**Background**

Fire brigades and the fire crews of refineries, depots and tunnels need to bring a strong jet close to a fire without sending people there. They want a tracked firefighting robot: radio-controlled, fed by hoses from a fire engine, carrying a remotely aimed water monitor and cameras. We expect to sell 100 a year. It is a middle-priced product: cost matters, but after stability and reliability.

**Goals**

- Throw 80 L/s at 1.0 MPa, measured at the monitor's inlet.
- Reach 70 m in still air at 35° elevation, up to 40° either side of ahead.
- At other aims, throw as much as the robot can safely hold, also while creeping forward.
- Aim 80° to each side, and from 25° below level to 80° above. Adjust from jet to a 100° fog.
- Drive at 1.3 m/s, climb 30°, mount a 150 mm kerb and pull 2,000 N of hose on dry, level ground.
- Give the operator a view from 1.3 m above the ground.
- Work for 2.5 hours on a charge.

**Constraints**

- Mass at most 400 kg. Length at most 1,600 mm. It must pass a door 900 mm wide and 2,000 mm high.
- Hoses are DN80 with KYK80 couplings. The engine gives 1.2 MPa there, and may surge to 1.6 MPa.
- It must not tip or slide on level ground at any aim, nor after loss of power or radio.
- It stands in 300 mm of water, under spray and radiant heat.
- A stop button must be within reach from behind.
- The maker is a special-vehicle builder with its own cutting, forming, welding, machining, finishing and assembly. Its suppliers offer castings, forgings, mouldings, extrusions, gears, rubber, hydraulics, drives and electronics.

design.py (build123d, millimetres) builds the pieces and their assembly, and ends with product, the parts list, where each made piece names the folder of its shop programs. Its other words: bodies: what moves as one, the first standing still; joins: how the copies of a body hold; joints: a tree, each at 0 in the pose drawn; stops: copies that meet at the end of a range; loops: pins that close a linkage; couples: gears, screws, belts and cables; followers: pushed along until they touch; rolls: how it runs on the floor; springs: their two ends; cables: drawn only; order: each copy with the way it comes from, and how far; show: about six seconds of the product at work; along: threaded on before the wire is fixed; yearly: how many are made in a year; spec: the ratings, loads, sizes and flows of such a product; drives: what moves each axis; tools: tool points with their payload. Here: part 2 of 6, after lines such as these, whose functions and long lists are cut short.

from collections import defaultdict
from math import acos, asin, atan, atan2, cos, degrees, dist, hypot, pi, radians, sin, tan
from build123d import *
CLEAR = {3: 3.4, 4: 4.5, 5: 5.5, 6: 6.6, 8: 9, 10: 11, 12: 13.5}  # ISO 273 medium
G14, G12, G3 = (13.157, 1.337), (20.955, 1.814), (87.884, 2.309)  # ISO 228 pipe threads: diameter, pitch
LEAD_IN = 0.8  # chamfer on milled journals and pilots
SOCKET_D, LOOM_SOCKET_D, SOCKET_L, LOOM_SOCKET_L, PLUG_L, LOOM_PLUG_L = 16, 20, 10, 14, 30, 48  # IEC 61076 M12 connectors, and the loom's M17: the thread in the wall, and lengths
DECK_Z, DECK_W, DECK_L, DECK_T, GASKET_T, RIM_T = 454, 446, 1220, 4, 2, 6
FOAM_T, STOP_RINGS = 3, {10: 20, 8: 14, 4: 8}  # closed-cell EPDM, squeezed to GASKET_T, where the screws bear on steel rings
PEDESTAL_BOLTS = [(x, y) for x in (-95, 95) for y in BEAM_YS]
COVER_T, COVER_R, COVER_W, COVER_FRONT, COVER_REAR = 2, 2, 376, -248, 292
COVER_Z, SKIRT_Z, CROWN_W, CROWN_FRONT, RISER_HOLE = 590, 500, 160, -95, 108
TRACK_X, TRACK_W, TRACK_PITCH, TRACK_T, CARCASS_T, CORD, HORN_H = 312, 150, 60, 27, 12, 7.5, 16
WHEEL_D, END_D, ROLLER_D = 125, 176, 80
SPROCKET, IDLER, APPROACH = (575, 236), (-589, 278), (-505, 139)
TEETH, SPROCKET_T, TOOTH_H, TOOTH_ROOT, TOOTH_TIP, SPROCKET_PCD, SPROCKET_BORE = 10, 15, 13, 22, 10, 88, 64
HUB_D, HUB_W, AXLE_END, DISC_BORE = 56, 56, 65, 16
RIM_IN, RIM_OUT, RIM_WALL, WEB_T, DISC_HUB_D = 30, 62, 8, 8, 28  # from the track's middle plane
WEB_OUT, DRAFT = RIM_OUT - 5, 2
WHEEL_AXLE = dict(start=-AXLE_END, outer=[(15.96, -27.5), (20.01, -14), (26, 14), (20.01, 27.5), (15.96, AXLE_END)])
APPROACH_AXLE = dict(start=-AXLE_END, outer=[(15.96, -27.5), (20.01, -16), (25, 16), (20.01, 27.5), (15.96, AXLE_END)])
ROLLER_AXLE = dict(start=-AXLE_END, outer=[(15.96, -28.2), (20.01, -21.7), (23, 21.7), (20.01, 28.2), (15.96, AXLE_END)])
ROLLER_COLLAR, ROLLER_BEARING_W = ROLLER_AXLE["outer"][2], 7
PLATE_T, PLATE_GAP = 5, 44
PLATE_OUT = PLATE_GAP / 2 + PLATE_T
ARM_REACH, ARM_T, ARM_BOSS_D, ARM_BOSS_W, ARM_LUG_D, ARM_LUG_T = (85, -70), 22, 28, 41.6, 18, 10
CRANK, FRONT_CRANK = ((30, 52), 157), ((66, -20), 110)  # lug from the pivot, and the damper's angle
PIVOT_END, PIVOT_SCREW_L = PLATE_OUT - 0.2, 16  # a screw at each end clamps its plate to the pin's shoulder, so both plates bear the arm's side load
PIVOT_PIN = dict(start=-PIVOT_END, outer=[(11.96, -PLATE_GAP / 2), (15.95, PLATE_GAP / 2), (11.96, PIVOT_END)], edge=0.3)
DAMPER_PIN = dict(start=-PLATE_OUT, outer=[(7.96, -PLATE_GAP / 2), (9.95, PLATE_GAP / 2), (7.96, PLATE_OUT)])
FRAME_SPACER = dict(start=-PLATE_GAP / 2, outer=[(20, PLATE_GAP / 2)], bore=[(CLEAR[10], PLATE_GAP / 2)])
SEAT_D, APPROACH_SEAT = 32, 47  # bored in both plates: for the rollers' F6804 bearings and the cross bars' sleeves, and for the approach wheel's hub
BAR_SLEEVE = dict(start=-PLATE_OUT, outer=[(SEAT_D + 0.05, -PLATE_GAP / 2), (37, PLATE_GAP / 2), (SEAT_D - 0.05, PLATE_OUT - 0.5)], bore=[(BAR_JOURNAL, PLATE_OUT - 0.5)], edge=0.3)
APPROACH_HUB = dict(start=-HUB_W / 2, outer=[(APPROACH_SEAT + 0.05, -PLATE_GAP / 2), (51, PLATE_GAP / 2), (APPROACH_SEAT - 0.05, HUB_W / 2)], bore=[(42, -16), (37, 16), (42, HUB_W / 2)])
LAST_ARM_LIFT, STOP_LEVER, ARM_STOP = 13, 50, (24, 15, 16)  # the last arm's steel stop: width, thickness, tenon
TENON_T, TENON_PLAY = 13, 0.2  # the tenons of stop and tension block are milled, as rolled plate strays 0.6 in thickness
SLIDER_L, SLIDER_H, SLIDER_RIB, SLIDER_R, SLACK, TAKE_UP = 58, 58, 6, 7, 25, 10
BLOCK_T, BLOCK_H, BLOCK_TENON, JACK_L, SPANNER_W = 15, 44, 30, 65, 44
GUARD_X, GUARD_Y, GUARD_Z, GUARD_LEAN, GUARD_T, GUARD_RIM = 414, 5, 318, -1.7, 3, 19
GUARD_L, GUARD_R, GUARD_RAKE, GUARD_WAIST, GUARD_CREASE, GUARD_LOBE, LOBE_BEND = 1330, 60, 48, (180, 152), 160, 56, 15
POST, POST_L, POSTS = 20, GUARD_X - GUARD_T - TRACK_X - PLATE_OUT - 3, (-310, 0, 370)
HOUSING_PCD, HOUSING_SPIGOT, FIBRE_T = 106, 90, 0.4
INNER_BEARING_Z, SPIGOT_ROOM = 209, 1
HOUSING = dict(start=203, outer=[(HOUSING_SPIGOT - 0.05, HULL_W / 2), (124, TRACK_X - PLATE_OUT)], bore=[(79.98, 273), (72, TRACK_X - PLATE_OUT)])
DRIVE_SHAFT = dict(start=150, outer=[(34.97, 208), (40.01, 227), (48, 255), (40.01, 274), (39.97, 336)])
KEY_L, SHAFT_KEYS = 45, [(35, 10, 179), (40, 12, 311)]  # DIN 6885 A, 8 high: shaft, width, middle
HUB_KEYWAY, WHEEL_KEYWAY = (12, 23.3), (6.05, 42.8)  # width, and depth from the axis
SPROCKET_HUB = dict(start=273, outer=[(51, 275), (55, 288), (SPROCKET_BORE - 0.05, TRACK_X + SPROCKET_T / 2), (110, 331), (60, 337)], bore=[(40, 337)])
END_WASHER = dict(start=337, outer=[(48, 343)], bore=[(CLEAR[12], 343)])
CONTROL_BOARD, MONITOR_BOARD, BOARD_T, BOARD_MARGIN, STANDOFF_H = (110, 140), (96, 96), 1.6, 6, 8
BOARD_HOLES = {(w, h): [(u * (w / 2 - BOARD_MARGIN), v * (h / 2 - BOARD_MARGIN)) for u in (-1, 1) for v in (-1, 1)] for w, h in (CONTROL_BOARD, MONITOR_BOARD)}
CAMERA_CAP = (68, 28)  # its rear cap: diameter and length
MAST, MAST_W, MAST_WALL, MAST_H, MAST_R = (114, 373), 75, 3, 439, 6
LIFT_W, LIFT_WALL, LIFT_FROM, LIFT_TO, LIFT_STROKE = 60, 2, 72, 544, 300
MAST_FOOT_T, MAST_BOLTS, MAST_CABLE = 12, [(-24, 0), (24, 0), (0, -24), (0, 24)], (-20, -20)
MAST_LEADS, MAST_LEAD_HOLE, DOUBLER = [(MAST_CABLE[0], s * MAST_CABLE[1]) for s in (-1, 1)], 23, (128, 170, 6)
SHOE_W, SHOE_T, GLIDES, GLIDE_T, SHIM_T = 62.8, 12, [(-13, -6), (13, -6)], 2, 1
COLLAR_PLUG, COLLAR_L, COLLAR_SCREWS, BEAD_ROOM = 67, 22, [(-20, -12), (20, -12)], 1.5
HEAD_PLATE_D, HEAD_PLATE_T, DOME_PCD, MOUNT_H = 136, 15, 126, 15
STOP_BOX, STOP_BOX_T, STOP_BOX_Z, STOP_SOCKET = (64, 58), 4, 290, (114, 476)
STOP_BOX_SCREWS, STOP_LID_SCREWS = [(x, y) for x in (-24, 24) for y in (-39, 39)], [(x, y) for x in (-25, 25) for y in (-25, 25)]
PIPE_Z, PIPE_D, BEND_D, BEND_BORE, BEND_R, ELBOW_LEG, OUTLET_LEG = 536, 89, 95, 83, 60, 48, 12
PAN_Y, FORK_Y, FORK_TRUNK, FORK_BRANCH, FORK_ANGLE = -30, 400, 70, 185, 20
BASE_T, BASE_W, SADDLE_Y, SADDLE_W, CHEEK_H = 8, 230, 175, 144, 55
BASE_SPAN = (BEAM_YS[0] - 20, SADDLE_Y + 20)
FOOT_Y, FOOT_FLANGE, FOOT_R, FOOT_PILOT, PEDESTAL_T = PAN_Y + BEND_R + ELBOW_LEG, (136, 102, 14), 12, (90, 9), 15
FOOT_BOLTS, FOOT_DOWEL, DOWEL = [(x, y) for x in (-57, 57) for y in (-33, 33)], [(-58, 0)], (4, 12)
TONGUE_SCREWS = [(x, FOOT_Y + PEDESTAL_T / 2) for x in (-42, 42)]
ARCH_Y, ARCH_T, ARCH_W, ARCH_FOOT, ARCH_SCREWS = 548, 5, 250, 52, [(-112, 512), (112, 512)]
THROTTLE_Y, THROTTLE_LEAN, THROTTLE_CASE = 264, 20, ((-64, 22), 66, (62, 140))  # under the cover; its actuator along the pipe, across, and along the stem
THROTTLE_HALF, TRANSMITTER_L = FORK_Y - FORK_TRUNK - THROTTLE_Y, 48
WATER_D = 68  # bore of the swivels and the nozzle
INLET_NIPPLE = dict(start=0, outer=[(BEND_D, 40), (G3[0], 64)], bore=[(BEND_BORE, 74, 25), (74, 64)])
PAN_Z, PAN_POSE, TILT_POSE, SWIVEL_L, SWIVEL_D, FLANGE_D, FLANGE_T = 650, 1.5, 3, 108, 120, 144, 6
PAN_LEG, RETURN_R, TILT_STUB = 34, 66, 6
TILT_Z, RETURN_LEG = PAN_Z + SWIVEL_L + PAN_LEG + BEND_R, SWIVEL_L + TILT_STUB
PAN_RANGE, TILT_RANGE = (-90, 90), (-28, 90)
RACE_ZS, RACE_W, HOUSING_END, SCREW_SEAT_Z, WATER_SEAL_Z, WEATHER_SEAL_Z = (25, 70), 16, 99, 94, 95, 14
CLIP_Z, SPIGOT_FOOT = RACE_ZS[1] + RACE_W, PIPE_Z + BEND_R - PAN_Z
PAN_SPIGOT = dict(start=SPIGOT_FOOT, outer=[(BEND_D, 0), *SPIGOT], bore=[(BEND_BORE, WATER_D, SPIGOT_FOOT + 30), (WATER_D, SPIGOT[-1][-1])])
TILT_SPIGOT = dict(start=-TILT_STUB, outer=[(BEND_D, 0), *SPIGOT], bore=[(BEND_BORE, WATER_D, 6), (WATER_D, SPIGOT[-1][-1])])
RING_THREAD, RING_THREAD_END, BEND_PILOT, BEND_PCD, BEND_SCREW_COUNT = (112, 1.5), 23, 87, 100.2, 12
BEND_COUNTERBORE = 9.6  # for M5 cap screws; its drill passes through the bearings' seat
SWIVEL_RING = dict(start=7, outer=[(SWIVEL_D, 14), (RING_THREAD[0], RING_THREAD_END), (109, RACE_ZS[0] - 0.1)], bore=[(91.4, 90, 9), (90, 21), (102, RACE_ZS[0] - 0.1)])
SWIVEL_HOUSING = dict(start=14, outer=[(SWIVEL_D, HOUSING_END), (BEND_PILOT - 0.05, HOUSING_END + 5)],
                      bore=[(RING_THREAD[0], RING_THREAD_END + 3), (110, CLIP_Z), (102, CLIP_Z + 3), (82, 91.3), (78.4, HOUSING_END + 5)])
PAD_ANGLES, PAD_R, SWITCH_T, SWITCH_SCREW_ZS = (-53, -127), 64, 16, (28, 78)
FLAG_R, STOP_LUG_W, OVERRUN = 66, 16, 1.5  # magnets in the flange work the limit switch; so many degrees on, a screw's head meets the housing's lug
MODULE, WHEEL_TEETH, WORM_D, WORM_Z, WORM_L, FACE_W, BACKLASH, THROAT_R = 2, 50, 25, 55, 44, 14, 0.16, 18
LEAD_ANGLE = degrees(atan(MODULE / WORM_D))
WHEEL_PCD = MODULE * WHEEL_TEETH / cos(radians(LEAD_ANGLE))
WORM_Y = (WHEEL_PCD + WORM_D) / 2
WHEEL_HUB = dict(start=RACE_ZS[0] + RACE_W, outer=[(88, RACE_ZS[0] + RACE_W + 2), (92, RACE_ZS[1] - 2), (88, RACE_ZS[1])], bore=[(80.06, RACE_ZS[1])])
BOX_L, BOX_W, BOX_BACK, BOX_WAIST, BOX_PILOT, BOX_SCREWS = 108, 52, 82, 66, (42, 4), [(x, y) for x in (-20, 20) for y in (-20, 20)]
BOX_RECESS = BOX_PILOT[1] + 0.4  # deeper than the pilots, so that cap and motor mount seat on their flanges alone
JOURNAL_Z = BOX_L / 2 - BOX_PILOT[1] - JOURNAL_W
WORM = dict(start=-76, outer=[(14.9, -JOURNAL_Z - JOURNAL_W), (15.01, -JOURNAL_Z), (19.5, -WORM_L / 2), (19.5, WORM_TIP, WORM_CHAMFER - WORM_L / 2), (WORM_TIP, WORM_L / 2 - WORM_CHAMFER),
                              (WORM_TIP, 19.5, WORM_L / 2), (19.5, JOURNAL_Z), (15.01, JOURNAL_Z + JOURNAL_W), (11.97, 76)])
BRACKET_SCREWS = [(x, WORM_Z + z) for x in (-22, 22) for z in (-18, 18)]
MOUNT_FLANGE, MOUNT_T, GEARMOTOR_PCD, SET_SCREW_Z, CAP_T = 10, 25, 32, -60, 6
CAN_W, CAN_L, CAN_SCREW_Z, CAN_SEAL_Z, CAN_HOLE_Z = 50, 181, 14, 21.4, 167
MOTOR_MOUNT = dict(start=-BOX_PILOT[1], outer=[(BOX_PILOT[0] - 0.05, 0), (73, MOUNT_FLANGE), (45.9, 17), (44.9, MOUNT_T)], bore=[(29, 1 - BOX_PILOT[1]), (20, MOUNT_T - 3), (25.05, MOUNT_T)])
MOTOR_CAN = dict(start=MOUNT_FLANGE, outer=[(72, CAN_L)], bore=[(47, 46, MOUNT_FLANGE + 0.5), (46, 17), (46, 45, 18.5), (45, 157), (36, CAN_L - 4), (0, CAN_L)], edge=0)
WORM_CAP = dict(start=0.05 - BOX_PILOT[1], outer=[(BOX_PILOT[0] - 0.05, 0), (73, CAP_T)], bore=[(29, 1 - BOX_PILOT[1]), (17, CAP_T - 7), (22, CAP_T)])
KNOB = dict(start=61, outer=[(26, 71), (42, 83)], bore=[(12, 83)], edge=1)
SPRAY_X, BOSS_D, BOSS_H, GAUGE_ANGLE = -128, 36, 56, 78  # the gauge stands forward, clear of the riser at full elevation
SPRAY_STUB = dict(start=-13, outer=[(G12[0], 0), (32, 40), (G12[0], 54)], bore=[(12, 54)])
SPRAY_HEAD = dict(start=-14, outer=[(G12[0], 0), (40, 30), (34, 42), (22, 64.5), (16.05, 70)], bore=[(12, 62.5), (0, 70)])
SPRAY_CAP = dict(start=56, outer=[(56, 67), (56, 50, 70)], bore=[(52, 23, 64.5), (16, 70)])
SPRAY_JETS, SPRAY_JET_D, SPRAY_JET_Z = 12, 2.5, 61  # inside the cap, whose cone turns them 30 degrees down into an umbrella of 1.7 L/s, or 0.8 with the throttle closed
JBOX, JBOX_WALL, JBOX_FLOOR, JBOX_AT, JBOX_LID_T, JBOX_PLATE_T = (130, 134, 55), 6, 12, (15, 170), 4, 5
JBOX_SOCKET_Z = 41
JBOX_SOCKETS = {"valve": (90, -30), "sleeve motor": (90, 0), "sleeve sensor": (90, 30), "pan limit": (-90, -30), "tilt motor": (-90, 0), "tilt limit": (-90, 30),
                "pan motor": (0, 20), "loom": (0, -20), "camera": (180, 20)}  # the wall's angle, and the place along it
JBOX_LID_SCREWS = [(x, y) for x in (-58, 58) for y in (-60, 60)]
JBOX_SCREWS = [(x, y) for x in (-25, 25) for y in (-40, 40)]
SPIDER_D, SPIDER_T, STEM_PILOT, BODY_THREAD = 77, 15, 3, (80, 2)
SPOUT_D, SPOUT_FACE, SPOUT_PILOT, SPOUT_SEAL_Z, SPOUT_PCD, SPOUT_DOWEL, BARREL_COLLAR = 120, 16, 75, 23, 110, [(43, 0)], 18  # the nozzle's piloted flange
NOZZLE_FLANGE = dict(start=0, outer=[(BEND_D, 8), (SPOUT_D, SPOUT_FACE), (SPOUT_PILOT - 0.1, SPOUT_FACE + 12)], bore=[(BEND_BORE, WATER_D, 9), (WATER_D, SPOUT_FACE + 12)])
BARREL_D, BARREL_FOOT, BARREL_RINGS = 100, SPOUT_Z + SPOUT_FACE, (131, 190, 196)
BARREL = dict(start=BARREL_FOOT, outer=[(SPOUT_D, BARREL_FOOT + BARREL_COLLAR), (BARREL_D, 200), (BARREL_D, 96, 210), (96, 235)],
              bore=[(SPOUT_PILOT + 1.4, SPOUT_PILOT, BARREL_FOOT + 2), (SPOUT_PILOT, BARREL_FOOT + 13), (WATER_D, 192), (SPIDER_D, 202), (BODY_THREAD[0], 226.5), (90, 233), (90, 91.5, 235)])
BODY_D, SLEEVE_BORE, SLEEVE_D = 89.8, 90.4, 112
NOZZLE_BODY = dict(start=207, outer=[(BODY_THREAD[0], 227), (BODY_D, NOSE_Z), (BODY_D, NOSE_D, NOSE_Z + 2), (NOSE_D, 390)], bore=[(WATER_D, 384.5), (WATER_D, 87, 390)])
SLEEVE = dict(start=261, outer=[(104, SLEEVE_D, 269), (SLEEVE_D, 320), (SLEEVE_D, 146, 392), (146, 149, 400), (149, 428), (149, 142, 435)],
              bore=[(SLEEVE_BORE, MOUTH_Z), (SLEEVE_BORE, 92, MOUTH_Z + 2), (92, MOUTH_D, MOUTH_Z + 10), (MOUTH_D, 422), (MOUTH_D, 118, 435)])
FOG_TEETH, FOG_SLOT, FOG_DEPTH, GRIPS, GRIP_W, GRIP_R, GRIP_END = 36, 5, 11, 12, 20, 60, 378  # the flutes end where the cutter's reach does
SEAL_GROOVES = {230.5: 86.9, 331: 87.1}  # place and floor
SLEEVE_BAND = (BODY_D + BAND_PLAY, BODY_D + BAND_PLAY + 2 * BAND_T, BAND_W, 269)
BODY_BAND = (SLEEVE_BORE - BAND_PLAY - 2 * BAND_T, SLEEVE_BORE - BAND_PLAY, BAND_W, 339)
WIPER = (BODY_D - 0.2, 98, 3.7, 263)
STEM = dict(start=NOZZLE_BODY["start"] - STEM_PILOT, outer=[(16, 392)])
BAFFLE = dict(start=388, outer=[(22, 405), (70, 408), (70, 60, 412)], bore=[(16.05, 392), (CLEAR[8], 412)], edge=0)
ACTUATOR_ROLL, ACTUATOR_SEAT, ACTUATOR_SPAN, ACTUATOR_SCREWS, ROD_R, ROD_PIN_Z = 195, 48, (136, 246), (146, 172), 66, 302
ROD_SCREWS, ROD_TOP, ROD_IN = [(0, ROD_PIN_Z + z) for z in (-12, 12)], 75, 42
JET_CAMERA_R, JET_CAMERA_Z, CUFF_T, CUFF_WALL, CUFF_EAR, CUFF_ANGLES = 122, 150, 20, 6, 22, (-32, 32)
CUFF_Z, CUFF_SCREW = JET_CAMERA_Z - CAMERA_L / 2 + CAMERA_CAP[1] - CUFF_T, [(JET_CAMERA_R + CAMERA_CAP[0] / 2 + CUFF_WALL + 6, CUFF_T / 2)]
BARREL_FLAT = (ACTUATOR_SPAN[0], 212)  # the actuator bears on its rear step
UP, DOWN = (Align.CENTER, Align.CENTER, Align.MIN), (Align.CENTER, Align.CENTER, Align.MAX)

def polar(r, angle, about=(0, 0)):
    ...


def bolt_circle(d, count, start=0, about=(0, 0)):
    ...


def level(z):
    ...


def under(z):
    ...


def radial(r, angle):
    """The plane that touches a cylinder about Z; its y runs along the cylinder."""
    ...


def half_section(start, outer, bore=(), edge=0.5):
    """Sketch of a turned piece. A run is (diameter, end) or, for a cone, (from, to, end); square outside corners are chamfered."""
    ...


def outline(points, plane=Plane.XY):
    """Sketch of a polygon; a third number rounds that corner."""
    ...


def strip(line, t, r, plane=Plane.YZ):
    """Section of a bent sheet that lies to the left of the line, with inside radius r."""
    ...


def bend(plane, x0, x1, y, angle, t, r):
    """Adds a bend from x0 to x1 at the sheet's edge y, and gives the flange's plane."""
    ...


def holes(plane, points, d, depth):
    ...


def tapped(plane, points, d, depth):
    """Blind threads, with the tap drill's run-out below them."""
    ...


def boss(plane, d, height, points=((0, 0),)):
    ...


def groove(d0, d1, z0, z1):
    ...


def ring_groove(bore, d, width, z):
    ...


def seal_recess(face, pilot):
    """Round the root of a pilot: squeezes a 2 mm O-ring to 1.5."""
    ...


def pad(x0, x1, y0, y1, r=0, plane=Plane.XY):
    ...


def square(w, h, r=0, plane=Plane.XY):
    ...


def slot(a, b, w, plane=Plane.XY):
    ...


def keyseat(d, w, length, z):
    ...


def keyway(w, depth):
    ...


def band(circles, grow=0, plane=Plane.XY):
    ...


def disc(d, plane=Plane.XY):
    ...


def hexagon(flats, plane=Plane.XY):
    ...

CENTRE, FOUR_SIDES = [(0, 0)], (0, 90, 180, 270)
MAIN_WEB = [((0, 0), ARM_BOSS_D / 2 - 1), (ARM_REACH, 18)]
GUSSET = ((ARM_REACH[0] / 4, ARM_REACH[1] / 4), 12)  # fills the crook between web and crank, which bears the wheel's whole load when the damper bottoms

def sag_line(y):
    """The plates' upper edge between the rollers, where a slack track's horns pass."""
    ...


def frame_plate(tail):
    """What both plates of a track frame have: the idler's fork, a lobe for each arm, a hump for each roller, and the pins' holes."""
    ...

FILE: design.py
def make_inner_plate():
    y, z = SPROCKET
    top = level(PLATE_T / 2)
    with BuildPart() as plate:
        add(frame_plate([(y - 50, z - 66, 8), (y + 66, z - 66, 62), (y + 66, z + 66, 62), (y - 20, z + 66, 20), (*sag_line(y - 60), 20)]))
        holes(top, [SPROCKET], 68, PLATE_T)  # keeps the shaft seal in
        holes(top, bolt_circle(HOUSING_PCD, 3, 0, SPROCKET), CLEAR[8], PLATE_T)
        holes(top, bolt_circle(HOUSING_PCD, 3, 60, SPROCKET), 16, PLATE_T)  # over the heads of the housing's own bolts
    return plate.part


def arm_casting(lug, stock=0):
    with BuildPart() as arm:
        extrude(band(MAIN_WEB), ARM_T / 2, both=True)
        extrude(band([MAIN_WEB[0], GUSSET, (lug, ARM_LUG_D / 2)] if lug == CRANK[0] else [((ARM_REACH[0] / 2, ARM_REACH[1] / 2), 12), (ARM_REACH, 12), (lug, ARM_LUG_D / 2)]), ARM_LUG_T / 2, both=True)
        Cylinder(ARM_BOSS_D / 2, ARM_BOSS_W + 2 * stock)
        with Locations(ARM_REACH):
            Cylinder(HUB_D / 2, HUB_W + 2 * stock)
            Hole(21)
        Hole(7)
        fillet([e for e in arm.edges().filter_by(GeomType.CIRCLE) if abs(abs(e.center().Z) - ARM_T / 2) < 0.1 and round(2 * e.radius) in (ARM_BOSS_D, HUB_D)], 0.9)
    return arm.part


def machined_arm(lug):
    with BuildPart() as arm:
        add(arm_casting(lug))
        holes(level(HUB_W), CENTRE, 18, 2 * HUB_W)
        holes(level(HUB_W), [lug], 8, 2 * HUB_W)
        for z in (HUB_W / 2, 14 - HUB_W / 2):
            holes(level(z), [ARM_REACH], 47, 14)  # seats for 6204 bearings
    return arm.part


def make_swing_arm():
    return machined_arm(CRANK[0])


def make_front_arm():
    return machined_arm(FRONT_CRANK[0])


def turned(profile):
    with BuildPart() as piece:
        revolve(half_section(**profile), Axis.Z)
    return piece.part


def make_pivot_pin():
    with BuildPart() as pin:
        revolve(half_section(**PIVOT_PIN), Axis.Z)
        for face in (level(PIVOT_END), under(-PIVOT_END)):
            tapped(face, CENTRE, 8, PIVOT_SCREW_L + 2)
    return pin.part


def make_damper_pin():
    return turned(DAMPER_PIN)


def make_frame_spacer():
    return turned(FRAME_SPACER)


def make_bar_sleeve():
    return turned(BAR_SLEEVE)


def make_approach_hub():
    return turned(APPROACH_HUB)  # bored for two 6004 bearings


def axle(profile):
    with BuildPart() as piece:
        revolve(half_section(**profile), Axis.Z)
        for face in (level(AXLE_END), under(-AXLE_END)):
            tapped(face, CENTRE, 8, 20)
    return piece.part


def make_wheel_axle():
    return axle(WHEEL_AXLE)


def make_approach_axle():
    return axle(APPROACH_AXLE)


def make_roller_axle():
    return axle(ROLLER_AXLE)


def wheel_profile(d):
    return dict(start=HUB_W / 2, outer=[(DISC_HUB_D, RIM_IN), (d - 4, d, RIM_IN + 2), (d, RIM_OUT - 2), (d, d - 4, RIM_OUT), (DISC_HUB_D, AXLE_END + 1)], bore=[(DISC_BORE, AXLE_END + 1)])


def hollow_wheel(d):
    """Cuts both dishes and the five windows, with their draft."""
    rim, hub, slope = d / 2 - RIM_WALL, DISC_HUB_D / 2, tan(radians(DRAFT))
    for floor, mouth in ((WEB_OUT, AXLE_END + 4), (WEB_OUT - WEB_T, RIM_IN - 5)):
        taper = abs(mouth - floor) * slope
        revolve(outline([(hub, floor, 3), (rim, floor, 3), (rim + taper, mouth), (hub - taper, mouth)], Plane.XZ), Axis.Z, mode=Mode.SUBTRACT)
    window = round((rim - hub) * 0.36)
    with Locations(level(WEB_OUT - WEB_T)), PolarLocations((rim + hub) / 2 + 1, 5, 90):
        Cone(window, window + WEB_T * slope, WEB_T, align=UP, mode=Mode.SUBTRACT)


def dished_wheel(d):
    with BuildPart() as wheel:
        revolve(half_section(**wheel_profile(d)), Axis.Z)
        hollow_wheel(d)
    return wheel.part


def make_road_wheel():
    return dished_wheel(WHEEL_D)


def make_idler_wheel():
    return dished_wheel(END_D)


def make_return_roller():
    """Its nose bears on the bearing's inner ring alone."""
    profile, (d, collar) = wheel_profile(ROLLER_D), ROLLER_COLLAR
    return turned(dict(profile, start=collar + ROLLER_BEARING_W, outer=[(d, RIM_IN), *profile["outer"][1:]]))


def make_idler_slider():
    with BuildPart() as slider:
        extrude(square(SLIDER_L, SLIDER_H, SLIDER_R), HUB_W / 2, both=True)
        Box(SLIDER_L, SLIDER_H + 2 * SLIDER_RIB, PLATE_GAP - 0.4)
        Hole(21)
        for z in (HUB_W / 2, 14 - HUB_W / 2):
            holes(level(z), CENTRE, 47, 14)  # seats for 6204 bearings
    return slider.part


def tenoned_block(w, t, tenon, tenon_t=TENON_T):
    """Stands between the frame's plates, with a tenon through each."""
    with BuildPart() as block:
        Box(PLATE_GAP, w, t)
        Box(2 * PLATE_OUT, tenon, tenon_t)
    return block.part


def make_tension_block():
    with BuildPart() as block:
        add(tenoned_block(BLOCK_H, BLOCK_T, BLOCK_TENON))
        Hole(5)
    return block.part


def make_arm_stop():
    return tenoned_block(*ARM_STOP)


def make_guard_post():
    with BuildPart() as post:
        Box(POST, POST, POST_L, align=UP)
        tapped(under(0), CENTRE, 10, 20)
        holes(Plane.XZ.offset(POST / 2), [(0, POST_L - 7)], 6, POST)
    return post.part


GUARD_CORNER = GUARD_L / 2 - GUARD_R + GUARD_R / tan(radians(GUARD_RAKE / 2))


def guard_edge(drop):
    return GUARD_CORNER - drop / tan(radians(GUARD_RAKE))


def make_guard():
    """x runs along the track and y down from the top edge; the two lobes are creased inward."""
    waist, rise = GUARD_WAIST
    root, tip = waist + 50, guard_edge(GUARD_CREASE)
    half = [(GUARD_CORNER, 0, GUARD_R), (tip, GUARD_CREASE), (root, GUARD_CREASE), (waist, rise, 300)]
    with BuildPart() as guard:
        extrude(outline(half + [(-x, *rest) for x, *rest in half[::-1]]), -GUARD_T)
        for s in (-1, 1):
            lobe = bend(Plane.XY, s * root, s * tip, GUARD_CREASE, LOBE_BEND, GUARD_T, 4)
            extrude(outline([(s * root, 0), (s * tip, 0), (s * guard_edge(GUARD_CREASE + GUARD_LOBE), GUARD_LOBE, 50)], lobe), -GUARD_T)
    return guard.part


def make_guard_rim():
    drop = GUARD_CREASE - 4
    with BuildPart() as rim:
        extrude(strip([(-guard_edge(drop), drop), (-GUARD_CORNER, 0), (GUARD_CORNER, 0), (guard_edge(drop), drop)], GUARD_T, GUARD_R - GUARD_T, level(-GUARD_T)), -GUARD_RIM)
        holes(Plane.XZ, {(s * u, -GUARD_T - 10) for u in POSTS for s in (-1, 1)}, CLEAR[6], GUARD_T)
    return rim.part


# ---------------------------------------------------------------- track drive

def make_bearing_housing():
    with BuildPart() as housing:
        revolve(half_section(**HOUSING), Axis.Z)  # bored for two 6208 bearings and a 55 x 72 seal
        groove(86.9, HOUSING_SPIGOT, 214, 216.8)  # for an 87 x 2 O-ring
        groove(79, 83.5, INNER_BEARING_Z - 2.65, INNER_BEARING_Z)  # DIN 472
        holes(level(TRACK_X), bolt_circle(HOUSING_PCD, 6), CLEAR[8], TRACK_X)
    return housing.part


def make_drive_shaft():
    with BuildPart() as shaft:
        revolve(half_section(**DRIVE_SHAFT), Axis.Z)
        for d, w, z in SHAFT_KEYS:
            extrude(keyseat(d, w, KEY_L, z), -5, mode=Mode.SUBTRACT)
        tapped(level(DRIVE_SHAFT["outer"][-1][-1]), CENTRE, 12, 26)
    return shaft.part


def make_sprocket_hub():
    with BuildPart() as hub:
        revolve(half_section(**SPROCKET_HUB), Axis.Z)
        extrude(keyway(*HUB_KEYWAY), 2 * TRACK_X, mode=Mode.SUBTRACT)  # DIN 6885 keyway
        holes(level(2 * TRACK_X), bolt_circle(SPROCKET_PCD, 6, 30), 8, 2 * TRACK_X)
    return hub.part


def make_sprocket():
    root = END_D / 2
    with BuildPart() as sprocket:
        with BuildSketch():
            Circle(root)
            with PolarLocations(0, TEETH):
                add(TOOTH)
        extrude(amount=SPROCKET_T / 2, both=True)
        Hole(SPROCKET_BORE / 2)
        holes(level(SPROCKET_T / 2), bolt_circle(SPROCKET_PCD, 6, 30), CLEAR[8], SPROCKET_T)
    return sprocket.part


TOOTH = outline([(END_D / 2 - 2, -TOOTH_ROOT / 2), (END_D / 2 + TOOTH_H, -TOOTH_TIP / 2, 3), (END_D / 2 + TOOTH_H, TOOTH_TIP / 2, 3), (END_D / 2 - 2, TOOTH_ROOT / 2)])


def make_end_washer():
    return turned(END_WASHER)


# ---------------------------------------------------------------- pipework
# Each bend is a body of diameter d along its centre line, drawn on by `past` at its open ends.

BEND_MOUTH = Plane((0, 0, 0), (0, -1, 0), (1, 0, 0))


def elbow_body(d, past=0, leg=ELBOW_LEG):
    """Enters along +x at the origin and leaves along +y."""
    with BuildPart() as body:
        revolve(disc(d, BEND_MOUTH), Axis((0, BEND_R, 0), (0, 0, 1)), 90)
        extrude(disc(d, Plane((BEND_R, BEND_R, 0), (1, 0, 0), (0, 1, 0))), leg + past)
        if past:
            extrude(disc(d, BEND_MOUTH), -past)
    return body.part


def return_body(d, past=0):
    with BuildPart() as body:
        revolve(disc(d, BEND_MOUTH), Axis((0, RETURN_R, 0), (0, 0, 1)), 180)
        extrude(disc(d, BEND_MOUTH), -RETURN_LEG - past)
        if past:
            extrude(disc(d, Plane((0, 2 * RETURN_R, 0), (0, 1, 0), (-1, 0, 0))), past)
    return body.part


def fork_body(d, past=0):
    mitre = Plane((0, 0, 0), z_dir=(*polar(1, 90 - FORK_ANGLE / 2), 0))
    with BuildPart(mode=Mode.PRIVATE) as trunk:
        extrude(disc(d, Plane.XZ.offset(-d)), d + FORK_TRUNK + past)
        split(bisect_by=mitre, keep=Keep.BOTTOM)
    with BuildPart() as body:
        extrude(disc(d, radial(-d, 90 - FORK_ANGLE)), d + FORK_BRANCH + past)
        split(bisect_by=mitre)
        add(trunk.part)
        split(bisect_by=Plane.YZ)
        mirror(about=Plane.YZ)
    return body.part


GAUGE_PORT = Plane((*polar(BEND_R, GAUGE_ANGLE - 90, (0, BEND_R)), -BOSS_H), (1, 0, 0), (0, 0, -1))
SENSOR_PORT = Plane((BEND_R, BEND_R + ELBOW_LEG - 36, BOSS_H), (1, 0, 0), (0, 0, 1))
FOOT_FACE = Plane((BEND_R, BEND_R + ELBOW_LEG, 0), (0, 0, 1), (0, 1, 0))
SPRAY_PORT = Plane((-SPRAY_X - BEND_R - RETURN_LEG, 0, BOSS_H), (1, 0, 0), (0, 0, 1))

def port_boss(face):
    with BuildPart() as port:
        with Locations(face.offset(20 - BOSS_H)):
            Cone(BOSS_D / 2 + 2, BOSS_D / 2, BOSS_H - 20, align=UP)
    return port.part


# Where the swivel's own origin and axis lie in the bend that carries its housing
ELBOW_SWIVEL = Plane((BEND_R, BEND_R + PAN_LEG + SWIVEL_L, 0), (1, 0, 0), (0, -1, 0))
RETURN_SWIVEL = Plane((-SWIVEL_L, 2 * RETURN_R, 0), (0, 1, 0), (1, 0, 0))
BEND_SCREWS = bolt_circle(BEND_PCD, BEND_SCREW_COUNT, 180 / BEND_SCREW_COUNT)


def bend_flange(swivel, stock=0):
    return swivel * turned(dict(start=HOUSING_END - stock, outer=[(SWIVEL_D, SWIVEL_L - 5), (SWIVEL_D, SWIVEL_D - 8, SWIVEL_L)], edge=0))


def flange_socket(swivel):
    face = swivel.offset(HOUSING_END).reverse()
    holes(face, CENTRE, BEND_PILOT, 6)
    seal_recess(face, BEND_PILOT)
    holes(face, BEND_SCREWS, 5, SWIVEL_L - HOUSING_END)


def elbow_flange(stock=0):
    with BuildPart() as flange:
        extrude(square(*FOOT_FLANGE[:2], FOOT_R, FOOT_FACE.offset(stock)), -FOOT_FLANGE[2] - stock)
        add(FOOT_FACE * turned(dict(start=-1, outer=[(FOOT_PILOT[0] - 0.2 + 2 * stock, FOOT_PILOT[1] + stock)], edge=0 if stock else LEAD_IN)))
    return flange.part


def make_elbow():
    with BuildPart() as elbow:
        add([elbow_body(BEND_D), port_boss(SENSOR_PORT), elbow_flange()])
        add(elbow_body(BEND_BORE, FOOT_PILOT[1] + 1), mode=Mode.SUBTRACT)
        holes(SENSOR_PORT, CENTRE, G14[0], BOSS_H)
        holes(FOOT_FACE, FOOT_BOLTS, CLEAR[10], FOOT_FLANGE[2])
        holes(FOOT_FACE, FOOT_DOWEL, DOWEL[0] + 0.2, FOOT_FLANGE[2])
    return elbow.part


def make_pan_elbow():
    with BuildPart() as elbow:
        add([elbow_body(BEND_D, 0, PAN_LEG), bend_flange(ELBOW_SWIVEL)])
        add(elbow_body(BEND_BORE, 10, PAN_LEG), mode=Mode.SUBTRACT)
        flange_socket(ELBOW_SWIVEL)
    return elbow.part


def make_outlet_elbow():
    with BuildPart() as elbow:
        add([elbow_body(BEND_D, 0, OUTLET_LEG), port_boss(GAUGE_PORT)])
        add(elbow_body(BEND_BORE, 1, OUTLET_LEG), mode=Mode.SUBTRACT)
        holes(GAUGE_PORT, CENTRE, G14[0], BOSS_H)
    return elbow.part


def make_return_bend():
    with BuildPart() as curl:
        add([return_body(BEND_D), port_boss(SPRAY_PORT), bend_flange(RETURN_SWIVEL)])
        add(return_body(BEND_BORE, 10), mode=Mode.SUBTRACT)
        flange_socket(RETURN_SWIVEL)
        holes(SPRAY_PORT, CENTRE, G12[0], BOSS_H)
    return curl.part


def make_inlet_fork():
    with BuildPart() as fork:
        add(fork_body(BEND_D))
        add(fork_body(BEND_BORE, 1), mode=Mode.SUBTRACT)
        holes(level(0), [(0, -FORK_TRUNK / 2)], G14[0], BEND_D)  # drain
    return fork.part


PIPE_FROM = FOOT_Y + PEDESTAL_T


def make_main_pipe():
    with BuildPart() as pipe:
        Cylinder(PIPE_D / 2, THROTTLE_Y - THROTTLE_HALF - PIPE_FROM, align=UP)  # DN80
        Hole(BEND_BORE / 2)
    return pipe.part


SPOUT_SCREWS = bolt_circle(SPOUT_PCD, 8, 22.5)


def make_nozzle_flange():
    with BuildPart() as flange:
        revolve(half_section(**NOZZLE_FLANGE), Axis.Z)
        groove(SPOUT_PILOT - 3.1, SPOUT_PILOT, SPOUT_SEAL_Z - 1.4, SPOUT_SEAL_Z + 1.4)  # for a 72 x 2 O-ring
        holes(level(SPOUT_FACE), SPOUT_DOWEL, DOWEL[0], DOWEL[1] / 2 + 1)
        holes(level(SPOUT_FACE), SPOUT_SCREWS, 5, SPOUT_FACE)
    return flange.part


def make_inlet_nipple():
    with BuildPart() as nipple:
        revolve(half_section(**INLET_NIPPLE), Axis.Z)  # G3 for a DN80 check valve
        groove(84, G3[0], 40, 45)
    return nipple.part


def make_pedestal_base():
    with BuildPart() as base:
        extrude(pad(-BASE_W / 2, BASE_W / 2, *BASE_SPAN, 15), BASE_T)
        holes(level(BASE_T), PEDESTAL_BOLTS, CLEAR[10], BASE_T)
    return base.part


def make_pipe_saddle():
    foot, half = DECK_Z + BASE_T - PIPE_Z, SADDLE_W / 2
    with BuildPart() as saddle:
        extrude(outline([(-half, foot), (half, foot), (half, foot + CHEEK_H), (56, -4), (-56, -4), (-half, foot + CHEEK_H)]), BASE_T / 2, both=True)
        Hole(PIPE_D / 2)
    return saddle.part


PEDESTAL_TOP = COVER_Z - COVER_T - PIPE_Z


def pedestal_blank():
    foot, half = DECK_Z + BASE_T - PIPE_Z, SADDLE_W / 2
    with BuildPart() as plate:
        extrude(outline([(-half, foot), (half, foot), (half, PEDESTAL_TOP, FOOT_R), (-half, PEDESTAL_TOP, FOOT_R)]), -PEDESTAL_T)
        Hole(BEND_BORE / 2)
    return plate.part


def make_pedestal_flange():
    """Its face lies at z = 0; the cover's tongue is screwed to its top edge."""
    with BuildPart() as flange:
        add(pedestal_blank())
        holes(level(0), CENTRE, FOOT_PILOT[0], FOOT_PILOT[1] + 1)
        seal_recess(level(0), FOOT_PILOT[0])
        holes(level(0), FOOT_BOLTS, 10, PEDESTAL_T)
        holes(level(0), FOOT_DOWEL, DOWEL[0], PEDESTAL_T)
        tapped(radial(PEDESTAL_TOP, 90), [(x, FOOT_Y - y) for x, y in TONGUE_SCREWS], 5, 10)
    return flange.part


def make_pedestal_cheek():
    """Carries the recoil from flange and saddle to the bolts."""
    y0, y1 = BASE_SPAN
    with BuildPart() as cheek:
        extrude(outline([(y0, 0), (y1, 0), (y1, 20), (SADDLE_Y + BASE_T, CHEEK_H), (FOOT_Y - 40, CHEEK_H), (y0, 20)]), BASE_T / 2, both=True)
    return cheek.part


def make_inlet_arch():
    rise, top = PIPE_Z - DECK_Z, PIPE_Z - DECK_Z + 56
    spread = (ARCH_Y - FORK_Y) * tan(radians(FORK_ANGLE)) + BEND_D / 2 * (1 / cos(radians(FORK_ANGLE)) - 1)
    with BuildPart() as arch:
        extrude(strip([(-ARCH_FOOT, 0), (0, 0), (0, top)], ARCH_T, 7), ARCH_W / 2, both=True)
        fillet(arch.edges().filter_by(Axis.Y).group_by(Axis.Z)[-1], 40)
        extrude(slot((-spread, rise), (spread, rise), BEND_D + 0.4, Plane.XZ), ARCH_T, mode=Mode.SUBTRACT)
        holes(level(ARCH_T), [(x, y - ARCH_Y) for x, y in ARCH_SCREWS], CLEAR[6], ARCH_T)
    return arch.part


# ---------------------------------------------------------------- monitor

WORM_AXIS = Plane((0, WORM_Y, WORM_Z), (0, 1, 0), (1, 0, 0))
STOP_ANGLE = OVERRUN + degrees(asin((STOP_LUG_W + 10) / 2 / FLAG_R))  # from the lug's middle to that of an M6 head
PAN_FLAGS = [polar(FLAG_R, PAD_ANGLES[0] + a - PAN_POSE) for a in PAN_RANGE]
TILT_FLAGS = [polar(FLAG_R, PAD_ANGLES[1] - a + TILT_POSE) for a in TILT_RANGE]
PAN_STOPS = [polar(FLAG_R, 90 + a + s * STOP_ANGLE - PAN_POSE) for a, s in zip(PAN_RANGE, (-1, 1))]
TILT_STOPS = [polar(FLAG_R, 90 - a - s * STOP_ANGLE + TILT_POSE) for a, s in zip(TILT_RANGE, (-1, 1))]


def swivel_casting(stock=0):
    with BuildPart() as housing:
        revolve(half_section(SWIVEL_HOUSING["start"] - stock, [(SWIVEL_D, HOUSING_END + stock), (BEND_PILOT - 0.05 + 2 * stock, HOUSING_END + 5 + stock)], edge=0), Axis.Z)
        extrude(pad(-BOX_L / 2, BOX_L / 2, 0, BOX_BACK, 0, level(WORM_Z)), BOX_W / 2, both=True)
        for end in (WORM_AXIS, WORM_AXIS.reverse()):
            extrude(square(BOX_W, BOX_W, 3, end.offset(BOX_WAIST / 2)), (BOX_L - BOX_WAIST) / 2 + stock)
        for angle in PAD_ANGLES:
            extrude(pad(-8, 8, 20, 86, 0, radial(PAD_R, angle)), -6)
        extrude(pad(-STOP_LUG_W / 2, STOP_LUG_W / 2, SWIVEL_RING["start"] - stock, WORM_Z, 0, radial(FLANGE_D / 2, 90)), -14)
    return housing.part


def make_swivel_housing():
    start, (pilot, end) = SWIVEL_HOUSING["start"], SWIVEL_HOUSING["outer"][-1]
    with BuildPart() as housing:
        add(swivel_casting())
        holes(level(end), CENTRE, SWIVEL_D - 4, end)
        revolve(half_section(start, [(SWIVEL_D - 2, HOUSING_END), (pilot, end)], SWIVEL_HOUSING["bore"]), Axis.Z)  # seat for 6916 bearings
        holes(level(start), CENTRE, SWIVEL_D + 2, start)  # the lug clears the ring
        groove(110, RING_THREAD[0] + 0.4, RING_THREAD_END, RING_THREAD_END + 3)
        groove(78, 83, WATER_SEAL_Z - 1.9, WATER_SEAL_Z + 1.9)  # for a 77 x 3 O-ring
        holes(under(CLIP_Z), BEND_SCREWS, BEND_COUNTERBORE, SCREW_SEAT_Z - CLIP_Z)
        holes(under(CLIP_Z), BEND_SCREWS, CLEAR[5], HOUSING_END - CLIP_Z)
        holes(radial(SWIVEL_D / 2, 180), [(0, CLIP_Z + 1.5)], 2.5, 12)  # a leaking seal weeps here, ahead of the bearings
        holes(radial(SWIVEL_D / 2, 0), [(0, WORM_Z)], NIPPLE_D, 8)
        holes(WORM_AXIS.offset(BOX_L / 2), CENTRE, 30, BOX_L)
        for face in (WORM_AXIS.offset(BOX_L / 2), WORM_AXIS.reverse().offset(BOX_L / 2)):
            holes(face, CENTRE, 35, BOX_L / 2 - JOURNAL_Z)  # seats for 7202 bearings
            holes(face, CENTRE, BOX_PILOT[0], BOX_RECESS)
            seal_recess(face, BOX_PILOT[0])
            tapped(face, BOX_SCREWS, 4, 9)
        tapped(radial(BOX_BACK, 90), BRACKET_SCREWS, 5, 9)
        for angle in PAD_ANGLES:
            tapped(radial(PAD_R, angle), [(0, z) for z in SWITCH_SCREW_ZS], 4, 5.2)
    return housing.part


def spigot(profile, flags, stops):
    with BuildPart() as piece:
        revolve(half_section(**profile), Axis.Z)
        groove(86.8, 90, WEATHER_SEAL_Z - 1.4, WEATHER_SEAL_Z + 1.4)  # for an 87 x 2 O-ring
        groove(76.5, 81, CLIP_Z, CLIP_Z + 2.65)  # DIN 471
        extrude(keyseat(80.2, 6, 20, WORM_Z), -3.6, mode=Mode.SUBTRACT)
        holes(level(FLANGE_T), flags, 6.1, FLANGE_T)
        holes(level(FLANGE_T), stops, 6, FLANGE_T)
    return piece.part


def make_pan_spigot():
    return spigot(PAN_SPIGOT, PAN_FLAGS, PAN_STOPS)


def make_tilt_spigot():
    return spigot(TILT_SPIGOT, TILT_FLAGS, TILT_STOPS)


def make_swivel_ring():
    start, shoulder = SWIVEL_RING["start"], SWIVEL_HOUSING["start"]
    with BuildPart() as ring:
        revolve(half_section(**SWIVEL_RING), Axis.Z)
        groove(RING_THREAD[0] - 2.4, RING_THREAD[0], shoulder, shoulder + 2.5)
        for angle in (0, 180):
            holes(radial(SWIVEL_D / 2, angle), [(0, (start + shoulder) / 2)], 4, 6)  # for a hook spanner
    return ring.part


def throat(offset):
    """How much further out the wheel's teeth lie at that distance from its middle plane."""
    return THROAT_R * (1 - cos(asin(offset / THROAT_R)))


def tooth_outline(offset):
    """The worm wheel's involute teeth at that distance from its middle plane."""
    pitch_r, pressure, shift = WHEEL_PCD / 2, radians(20), throat(offset)
    base_r, turn = pitch_r * cos(pressure), degrees(offset * tan(radians(LEAD_ANGLE)) / pitch_r)
    radii = [pitch_r + shift + k * MODULE for k in (-1.25, -0.25, 1)]
    half = [degrees(pi / 2 / WHEEL_TEETH + (2 * shift * tan(pressure) - BACKLASH) / WHEEL_PCD + tan(pressure) - pressure - tan(acos(base_r / r)) + acos(base_r / r)) for r in radii]
    rising, falling = ([polar(r, turn + s * a) for r, a in zip(radii, half)] for s in (-1, 1))
    with BuildLine(mode=Mode.PRIVATE) as tooth:
        ThreePointArc(*rising)
        Line(rising[-1], falling[-1])
        ThreePointArc(*falling[::-1])
        Line(falling[0], polar(radii[0], turn + 360 / WHEEL_TEETH - half[0]))
    return Face(Wire([Pos(0, 0, WORM_Z + offset) * place * edge for place in PolarLocations(0, WHEEL_TEETH) for edge in tooth.edges()]))


THROAT_SECTIONS = [FACE_W * k / 4 for k in range(-2, 3)]


def make_worm_wheel():
    """Throated: the teeth wrap the worm. They are crowned, and bed in to a line of contact on the hard worm."""
    with BuildPart() as wheel:
        loft([tooth_outline(offset) for offset in THROAT_SECTIONS])
        holes(level(SWIVEL_L), CENTRE, 90, SWIVEL_L)
        revolve(half_section(**WHEEL_HUB), Axis.Z)
        extrude(keyway(*WHEEL_KEYWAY), SWIVEL_L, mode=Mode.SUBTRACT)  # DIN 6885 keyway
    return wheel.part


def make_worm():
    lead, flank = pi * MODULE, tan(radians(20))
    root, crest = WORM_D / 2 - 1.25 * MODULE, WORM_D / 2 + MODULE + 0.2
    gap = outline([(r, s * (lead / 4 + (r - WORM_D / 2) * flank)) for r, s in ((root, -1), (crest, -1), (crest, 1), (root, 1))], Plane.XZ)
    with BuildPart(mode=Mode.PRIVATE) as turn:
        with BuildLine():
            Helix(lead, lead, WORM_D / 2)
        sweep(gap, is_frenet=True)
    with BuildPart() as worm:
        revolve(half_section(**WORM), Axis.Z)
        for k in range(-4, 4):
            with Locations((0, 0, k * lead)):
                add(turn.part, mode=Mode.SUBTRACT)
        holes(under(WORM["start"]), CENTRE, AIM_SHAFT, 20)
        holes(radial(8, 90), [(0, SET_SCREW_Z)], 4, 8)
    return worm.part


def squared(profile, w):
    """A turned piece whose widest part is square."""
    with BuildPart() as piece:
        revolve(half_section(**profile), Axis.Z)
        extrude(square(w, w, 3), CAN_L, both=True, mode=Mode.INTERSECT)
    return piece.part


GEARMOTOR_SCREWS, GEARMOTOR_SEAT_Z, MOUNT_SEAT_Z, KEY_HOLE = bolt_circle(GEARMOTOR_PCD, 4, 45), 6, 5, [(0, -SET_SCREW_Z - BOX_L / 2)]


def make_motor_mount():
    """z runs from the worm's box to the motor."""
    with BuildPart() as mount:
        add(squared(MOTOR_MOUNT, BOX_W))
        groove(41.9, 45, CAN_SEAL_Z - 1.4, CAN_SEAL_Z + 1.4)  # for a 42 x 2 O-ring
        holes(level(MOUNT_T), BOX_SCREWS + GEARMOTOR_SCREWS, CLEAR[4], 2 * MOUNT_T)
        holes(level(GEARMOTOR_SEAT_Z), GEARMOTOR_SCREWS, 7.5, MOUNT_T)
        holes(under(MOUNT_SEAT_Z), BOX_SCREWS, 7.5, MOUNT_T)
        holes(radial(BOX_W / 2, -90), KEY_HOLE, 5, BOX_W / 2)  # the key reaches the worm's set screw; a screw then plugs it
        for angle in (0, 180):
            tapped(radial(23, angle), [(0, CAN_SCREW_Z)], 4, 7.5)
    return mount.part


def make_motor_can():
    with BuildPart() as can:
        add(squared(MOTOR_CAN, CAN_W))
        holes(radial(CAN_W / 2, 0), [(0, CAN_SCREW_Z)], CLEAR[4], CAN_W)
        holes(radial(CAN_W / 2, -90), [(0, CAN_HOLE_Z)], SOCKET_D, CAN_W / 2)
    return can.part


def make_worm_cap():
    with BuildPart() as cap:
        add(squared(WORM_CAP, BOX_W))  # bored for a 12 x 22 x 7 shaft seal
        holes(level(CAP_T), BOX_SCREWS, CLEAR[4], CAP_T)
    return cap.part


def make_hand_knob():
    with BuildPart() as knob:
        revolve(half_section(**KNOB), Axis.Z)
        holes(radial(13, 0), [(0, 66)], 4, 13)
    return knob.part


def make_spray_stub():
    with BuildPart() as stub:
        revolve(half_section(**SPRAY_STUB), Axis.Z)  # G1/2 at both ends
        groove(18, G12[0], -3, 0)
        groove(18, G12[0], 40, 43)
    return stub.part


def make_spray_head():
    with BuildPart() as head:
        revolve(half_section(**SPRAY_HEAD), Axis.Z)
        groove(18, G12[0], -3, 0)
        for k in range(SPRAY_JETS):
            holes(radial(11, 360 * (k + 0.5) / SPRAY_JETS), [(0, SPRAY_JET_Z)], SPRAY_JET_D, 7)
    return head.part


def make_spray_cap():
    return turned(SPRAY_CAP)


def make_junction_plate():
    (x, z), half, low, high = JBOX_AT, BOX_WAIST / 2 - 2, WORM_Z - BOX_W / 2, WORM_Z + BOX_W / 2 + 3
    with BuildPart() as plate:
        extrude(outline([(-half, low, 4), (half, low, 4), (half, high), (40 - x, z - 55), (40 - x, z + 55, 6), (-40 - x, z + 55, 6), (-40 - x, z - 55), (-half, high)]), JBOX_PLATE_T)
        holes(level(JBOX_PLATE_T), BRACKET_SCREWS + [(u - x, v + z) for u, v in JBOX_SCREWS], CLEAR[5], JBOX_PLATE_T)
    return plate.part


def junction_room(z=JBOX_FLOOR):
    x, y, corner = JBOX[0] / 2 - JBOX_WALL, JBOX[1] / 2 - JBOX_WALL, 13
    quarter = [(x, y - corner, 9), (x - corner, y, 9)]
    half = quarter + [(-u, v, r) for u, v, r in quarter[::-1]]
    return outline(half + [(-u, -v, r) for u, v, r in half], level(z))


def box_port(name):
    """The outside of the junction box at one of its sockets."""
    angle, along = JBOX_SOCKETS[name]
    return Plane(radial(JBOX[1 if angle % 180 else 0] / 2, angle).location * Pos(along, JBOX_SOCKET_Z))


def make_junction_box():
    with BuildPart() as box:
        extrude(square(*JBOX[:2], 6), JBOX[2])
        extrude(junction_room(), JBOX[2], mode=Mode.SUBTRACT)
        tapped(level(JBOX[2]), JBOX_LID_SCREWS, 4, 10)
        tapped(under(0), JBOX_SCREWS, 5, 8)
        tapped(level(JBOX_FLOOR), BOARD_HOLES[MONITOR_BOARD], 3, 7)
        for name in JBOX_SOCKETS:
            holes(box_port(name), CENTRE, LOOM_SOCKET_D if name == "loom" else SOCKET_D, JBOX_WALL)
    return box.part


def make_junction_gasket():
    with BuildPart() as gasket:
        extrude(square(*JBOX[:2], 6), FOAM_T)
        extrude(junction_room(0), FOAM_T, mode=Mode.SUBTRACT)
        holes(level(FOAM_T), JBOX_LID_SCREWS, STOP_RINGS[4], FOAM_T)
    return gasket.part


def make_junction_lid():
    with BuildPart() as lid:
        extrude(square(*JBOX[:2], 6), JBOX_LID_T)
        holes(level(JBOX_LID_T), JBOX_LID_SCREWS, CLEAR[4], JBOX_LID_T)
    return lid.part


# ---------------------------------------------------------------- nozzle

def make_nozzle_barrel():
    with BuildPart() as barrel:
        revolve(half_section(**BARREL), Axis.Z)
        groove(WATER_D, BODY_THREAD[0] + 0.4, 202, 206)
        for z in BARREL_RINGS:
            groove(BARREL_D - 2, BARREL_D, z - 1, z + 1)
        holes(under(BARREL_FOOT), SPOUT_DOWEL, DOWEL[0] + 0.2, DOWEL[1] / 2 + 1)
        holes(under(BARREL_FOOT), SPOUT_SCREWS, CLEAR[5], BARREL_COLLAR)
        extrude(pad(-30, 30, *BARREL_FLAT, 0, radial(ACTUATOR_SEAT, 0)), 5, mode=Mode.SUBTRACT)
        for angle in CUFF_ANGLES:
            tapped(radial(BARREL_D / 2, angle - ACTUATOR_ROLL), [(0, CUFF_Z + CUFF_T / 2)], 6, 11)
        tapped(radial(ACTUATOR_SEAT, 0), [(0, z) for z in ACTUATOR_SCREWS], 6, 9)
    return barrel.part


def make_camera_clamp():
    """A saddle on the barrel, and a slit cuff that one screw draws shut round the jet camera."""
    seat, eye, tip = BARREL_D / 2 + CUFF_WALL, [(JET_CAMERA_R, 0)], CUFF_SCREW[0][0] + 7
    with BuildPart() as clamp:
        extrude(pad(0, tip, -CUFF_EAR / 2, CUFF_EAR / 2, 2), CUFF_T)
        boss(level(0), CAMERA_CAP[0] + 2 * CUFF_WALL, CUFF_T, eye)
        for angle in CUFF_ANGLES:
            extrude(pad(seat - 16, seat, *((-30, 10) if angle > 0 else (-10, 30)), 2, Plane.XY.rotated((0, 0, angle))), CUFF_T)
        holes(level(CUFF_T), CENTRE, BARREL_D, CUFF_T)
        holes(level(CUFF_T), eye, CAMERA_CAP[0] + 0.2, CUFF_T)
        extrude(pad(JET_CAMERA_R, tip, -1, 1), CUFF_T, mode=Mode.SUBTRACT)
        holes(Plane.XZ.offset(CUFF_EAR / 2), CUFF_SCREW, 5, CUFF_EAR / 2)
        holes(Plane.XZ, CUFF_SCREW, CLEAR[5], CUFF_EAR / 2)
        for angle in CUFF_ANGLES:
            holes(radial(seat, angle), [(0, CUFF_T / 2)], CLEAR[6], 2 * CUFF_WALL)
    return clamp.part


def make_nozzle_body():
    with BuildPart() as body:
        revolve(half_section(**NOZZLE_BODY), Axis.Z)
        groove(77, BODY_THREAD[0], 223, 227)
        for z, floor in SEAL_GROOVES.items():
            groove(floor, 90, z - 1.4, z + 1.4)  # for 87 x 2 O-rings
        ring_groove(*BODY_BAND)
    return body.part


def make_pattern_sleeve():
    tip = SLEEVE["outer"][-1][-1]
    with BuildPart() as sleeve:
        revolve(half_section(**SLEEVE), Axis.Z)
        with BuildSketch(level(tip)):
            with PolarLocations(66, FOG_TEETH):
                Rectangle(30, FOG_SLOT)
        extrude(amount=-FOG_DEPTH, mode=Mode.SUBTRACT)
        with BuildSketch(level(GRIP_END)):
            with PolarLocations(GRIP_R + GRIP_W, GRIPS, 15):
                SlotOverall(2 * GRIP_W, GRIP_W)
        extrude(amount=SLEEVE["start"] - GRIP_END, mode=Mode.SUBTRACT)
        ring_groove(*SLEEVE_BAND)
        ring_groove(*WIPER)
        tapped(radial(SLEEVE_D / 2, 0), ROD_SCREWS, 5, 7)
        holes(radial(SLEEVE_D / 2, 0), [(0, ROD_PIN_Z)], 10, 5.5)  # the rod's peg pushes here
    return sleeve.part


def make_baffle_spider():
    with BuildPart() as spider:
        with BuildSketch() as star:
            Circle(SPIDER_D / 2 - 0.05)
            Circle(WATER_D / 2 - 0.5, mode=Mode.SUBTRACT)
            Circle(10)
            with PolarLocations(21, 3, 90):
                Rectangle(28, 6)
            fillet([v for window in star.face().inner_wires() for v in window.vertices() if abs(v.Y) > 0.1], 4)
        extrude(amount=SPIDER_T)
        Hole(CLEAR[8] / 2)
        holes(level(SPIDER_T), CENTRE, BAFFLE["bore"][0][0], STEM_PILOT)
    return spider.part


def make_baffle_stem():
    with BuildPart() as stem:
        revolve(half_section(**STEM), Axis.Z)
        for face in (under(STEM["start"]), level(STEM["outer"][0][1])):
            tapped(face, CENTRE, 8, 20)
    return stem.part


def make_baffle():
    return turned(BAFFLE)


# ---------------------------------------------------------------- mast

def box_tube(w, wall, z0, z1):
    extrude(square(w, w, MAST_R, level(z0)), z1 - z0)
    extrude(square(w - 2 * wall, w - 2 * wall, MAST_R - wall, level(z0)), z1 - z0, mode=Mode.SUBTRACT)

def make_mast_column():
    with BuildPart() as column:
        box_tube(MAST_W, MAST_WALL, MAST_FOOT_T, MAST_H)
        for angle in FOUR_SIDES:
            holes(radial(MAST_W / 2, angle), [(x, MAST_H + z) for x, z in COLLAR_SCREWS], 4, MAST_WALL)
        holes(radial(MAST_W / 2, 90), [(0, MAST_FOOT_T + 4)], 5, MAST_WALL)  # drain
        holes(radial(MAST_W / 2, 90), [(x, STOP_BOX_Z + z) for x, z in STOP_BOX_SCREWS], 4, MAST_WALL)
    return column.part


def make_lift_tube():
    with BuildPart() as tube:
        box_tube(LIFT_W, LIFT_WALL, 0, LIFT_TO - LIFT_FROM)
        holes(radial(LIFT_W / 2, 90), [(0, 8)], CLEAR[4], LIFT_W)
    return tube.part


def mast_plate(t, bolt_hole, middle_hole, lead_hole):
    with BuildPart() as plate:
        extrude(square(MAST_W, MAST_W, MAST_R), t)
        holes(level(t), MAST_BOLTS, bolt_hole, t)
        holes(level(t), CENTRE, middle_hole, t)
        holes(level(t), MAST_LEADS, lead_hole, t)
    return plate.part


def make_mast_foot():
    return mast_plate(MAST_FOOT_T, 8, CLEAR[6], SOCKET_D)


def make_mast_gasket():
    return mast_plate(FOAM_T, STOP_RINGS[8], 13, MAST_LEAD_HOLE)


def make_mast_collar():
    with BuildPart() as collar:
        extrude(square(MAST_W, MAST_W, MAST_R), 5)
        extrude(square(COLLAR_PLUG, COLLAR_PLUG, 4), -COLLAR_L)
        extrude(square(LIFT_W + 0.4, LIFT_W + 0.4, MAST_R), 30, both=True, mode=Mode.SUBTRACT)
        holes(level(0), [polar(COLLAR_PLUG / 2 - BEAD_ROOM + 10, angle) for angle in FOUR_SIDES], 20, COLLAR_L)  # over the tube's weld bead
        for angle in FOUR_SIDES:
            holes(radial(COLLAR_PLUG / 2, angle), COLLAR_SCREWS, CLEAR[4], 1)  # the set screws' tips pin it
    return collar.part


def make_lift_shoe():
    plug = LIFT_W - 2 * LIFT_WALL - 0.1
    with BuildPart() as shoe:
        extrude(square(SHOE_W, SHOE_W, 4), -SHOE_T)
        extrude(square(plug, plug, 4.5), 15)
        holes(level(15), CENTRE, 40, 15 + SHOE_T)
        holes(level(15), [MAST_CABLE], 10, 15 + SHOE_T)
        holes(radial(LIFT_W / 2, 90), [(0, 8)], 4, LIFT_W)
        for angle in FOUR_SIDES:
            tapped(radial(SHOE_W / 2, angle), GLIDES, 5, 6.5)
    return shoe.part


def make_head_plate():
    with BuildPart() as plate:
        Cylinder(HEAD_PLATE_D / 2, HEAD_PLATE_T, align=UP)
        holes(level(HEAD_PLATE_T), CENTRE, CLEAR[8], HEAD_PLATE_T)
        holes(level(HEAD_PLATE_T), [MAST_CABLE], 10, HEAD_PLATE_T)
        tapped(level(HEAD_PLATE_T), bolt_circle(DOME_PCD, 4, 45), 4, 9)
    return plate.part


# ---------------------------------------------------------------- bought: fasteners, bearings, seals

HEADS = {  # diameter or flats, height, key
    "ISO4762": {3: (5.5, 3, 2.5), 4: (7, 4, 3), 5: (8.5, 5, 4), 6: (10, 6, 5), 8: (13, 8, 6), 10: (16, 10, 8)},
    "ISO7380": {3: (5.7, 1.65, 2), 4: (7.6, 2.2, 2.5), 5: (9.5, 2.75, 3), 6: (10.5, 3.3, 4)},
    "ISO4017": {8: (13, 5.3, 0), 10: (16, 6.4, 0), 12: (18, 7.5, 0)},
    "ISO4026": {4: (0, 0, 2)}}
SCREW_NAMES = {"ISO4762": "Cap screw", "ISO7380": "Button screw", "ISO4017": "Hex bolt", "ISO4026": "Set screw"}


def make_screw(standard, d, length):
    head, height, key = HEADS[standard][d]
    with BuildPart() as screw:
        revolve(half_section(-length, [(d - 1, d, 0.5 - length), (d, 0)], edge=0), Axis.Z)
        if standard == "ISO4017":
            extrude(hexagon(head), height)
        elif standard == "ISO7380":
            revolve(half_section(0, [(head, 0.5), (head, 0.85 * head, height / 2), (0.85 * head, head / 2, height)], edge=0), Axis.Z)
        elif head:
            Cylinder(head / 2, height, align=UP)
        if key:
            extrude(hexagon(key, level(height)), -key / 2, mode=Mode.SUBTRACT)
    return screw.part


def make_nut(d, flats, height):
    with BuildPart() as nut:
        extrude(hexagon(flats), height)
        Hole(d / 2)
    return nut.part


def make_lock_nut(d, flats, body, height):
    with BuildPart() as nut:
        extrude(hexagon(flats), body)
        revolve(half_section(body, [(0.94 * flats, 0.8 * flats, height)], edge=0), Axis.Z)
        Hole(d / 2)
    return nut.part


def make_axle_bolt():
    with BuildPart() as bolt:
        revolve(half_section(-18, [(8, 0), (24, 2)], edge=0.4), Axis.Z)
        extrude(hexagon(13, level(2)), 5.3)
    return bolt.part


def make_flat_screw(d, length, head, height, key):
    with BuildPart() as screw:
        revolve(half_section(-length, [(d, 0), (head, height)], edge=0.4), Axis.Z)
        extrude(hexagon(key, level(height)), -key, mode=Mode.SUBTRACT)
    return screw.part


def make_ring(bore, d, width):
    return turned(dict(start=0, outer=[(d, width)], bore=[(bore, width)], edge=0.3))


def make_race(bore, d, width, pitch, ball):
    """One ring of a deep-groove bearing. The row of balls is drawn as a torus on the inner ring"""
    with BuildPart() as race:
        revolve(half_section(0, [(d, width)], [(bore, width)], edge=0.3), Axis.Z)
        with Locations((0, 0, width / 2)):
            Torus(pitch / 2, ball / 2, mode=Mode.SUBTRACT if d > pitch else Mode.ADD)
    return race.part


def make_flanged_race():
    return turned(dict(start=0, outer=[(SEAT_D, ROLLER_BEARING_W - 1.5), (35, ROLLER_BEARING_W)], bore=[(24, ROLLER_BEARING_W)], edge=0.3))


def make_pin(d, length, edge):
    return turned(dict(start=0, outer=[(d, length)], edge=edge))


def make_glass(d, t):
    return turned(dict(start=0, outer=[(d, t)], edge=0))


def make_bush(bore, d, length, flange, t):
    return turned(dict(start=-length, outer=[(d, 0), (flange, t)], bore=[(bore, t)], edge=0))


def make_o_ring(bore, cord):
    with BuildPart() as ring:
        Torus((bore + cord) / 2, cord / 2)
    return ring.part


def make_lug_pin():
    return turned(dict(start=0, outer=[(7.98, 8), (8.08, 16), (7.98, 24)]))  # the three raised grooves are drawn as a band


def make_key(w, h, length):
    with BuildPart() as key:
        extrude(keyseat(0, w, length, 0), h)
    return key.part
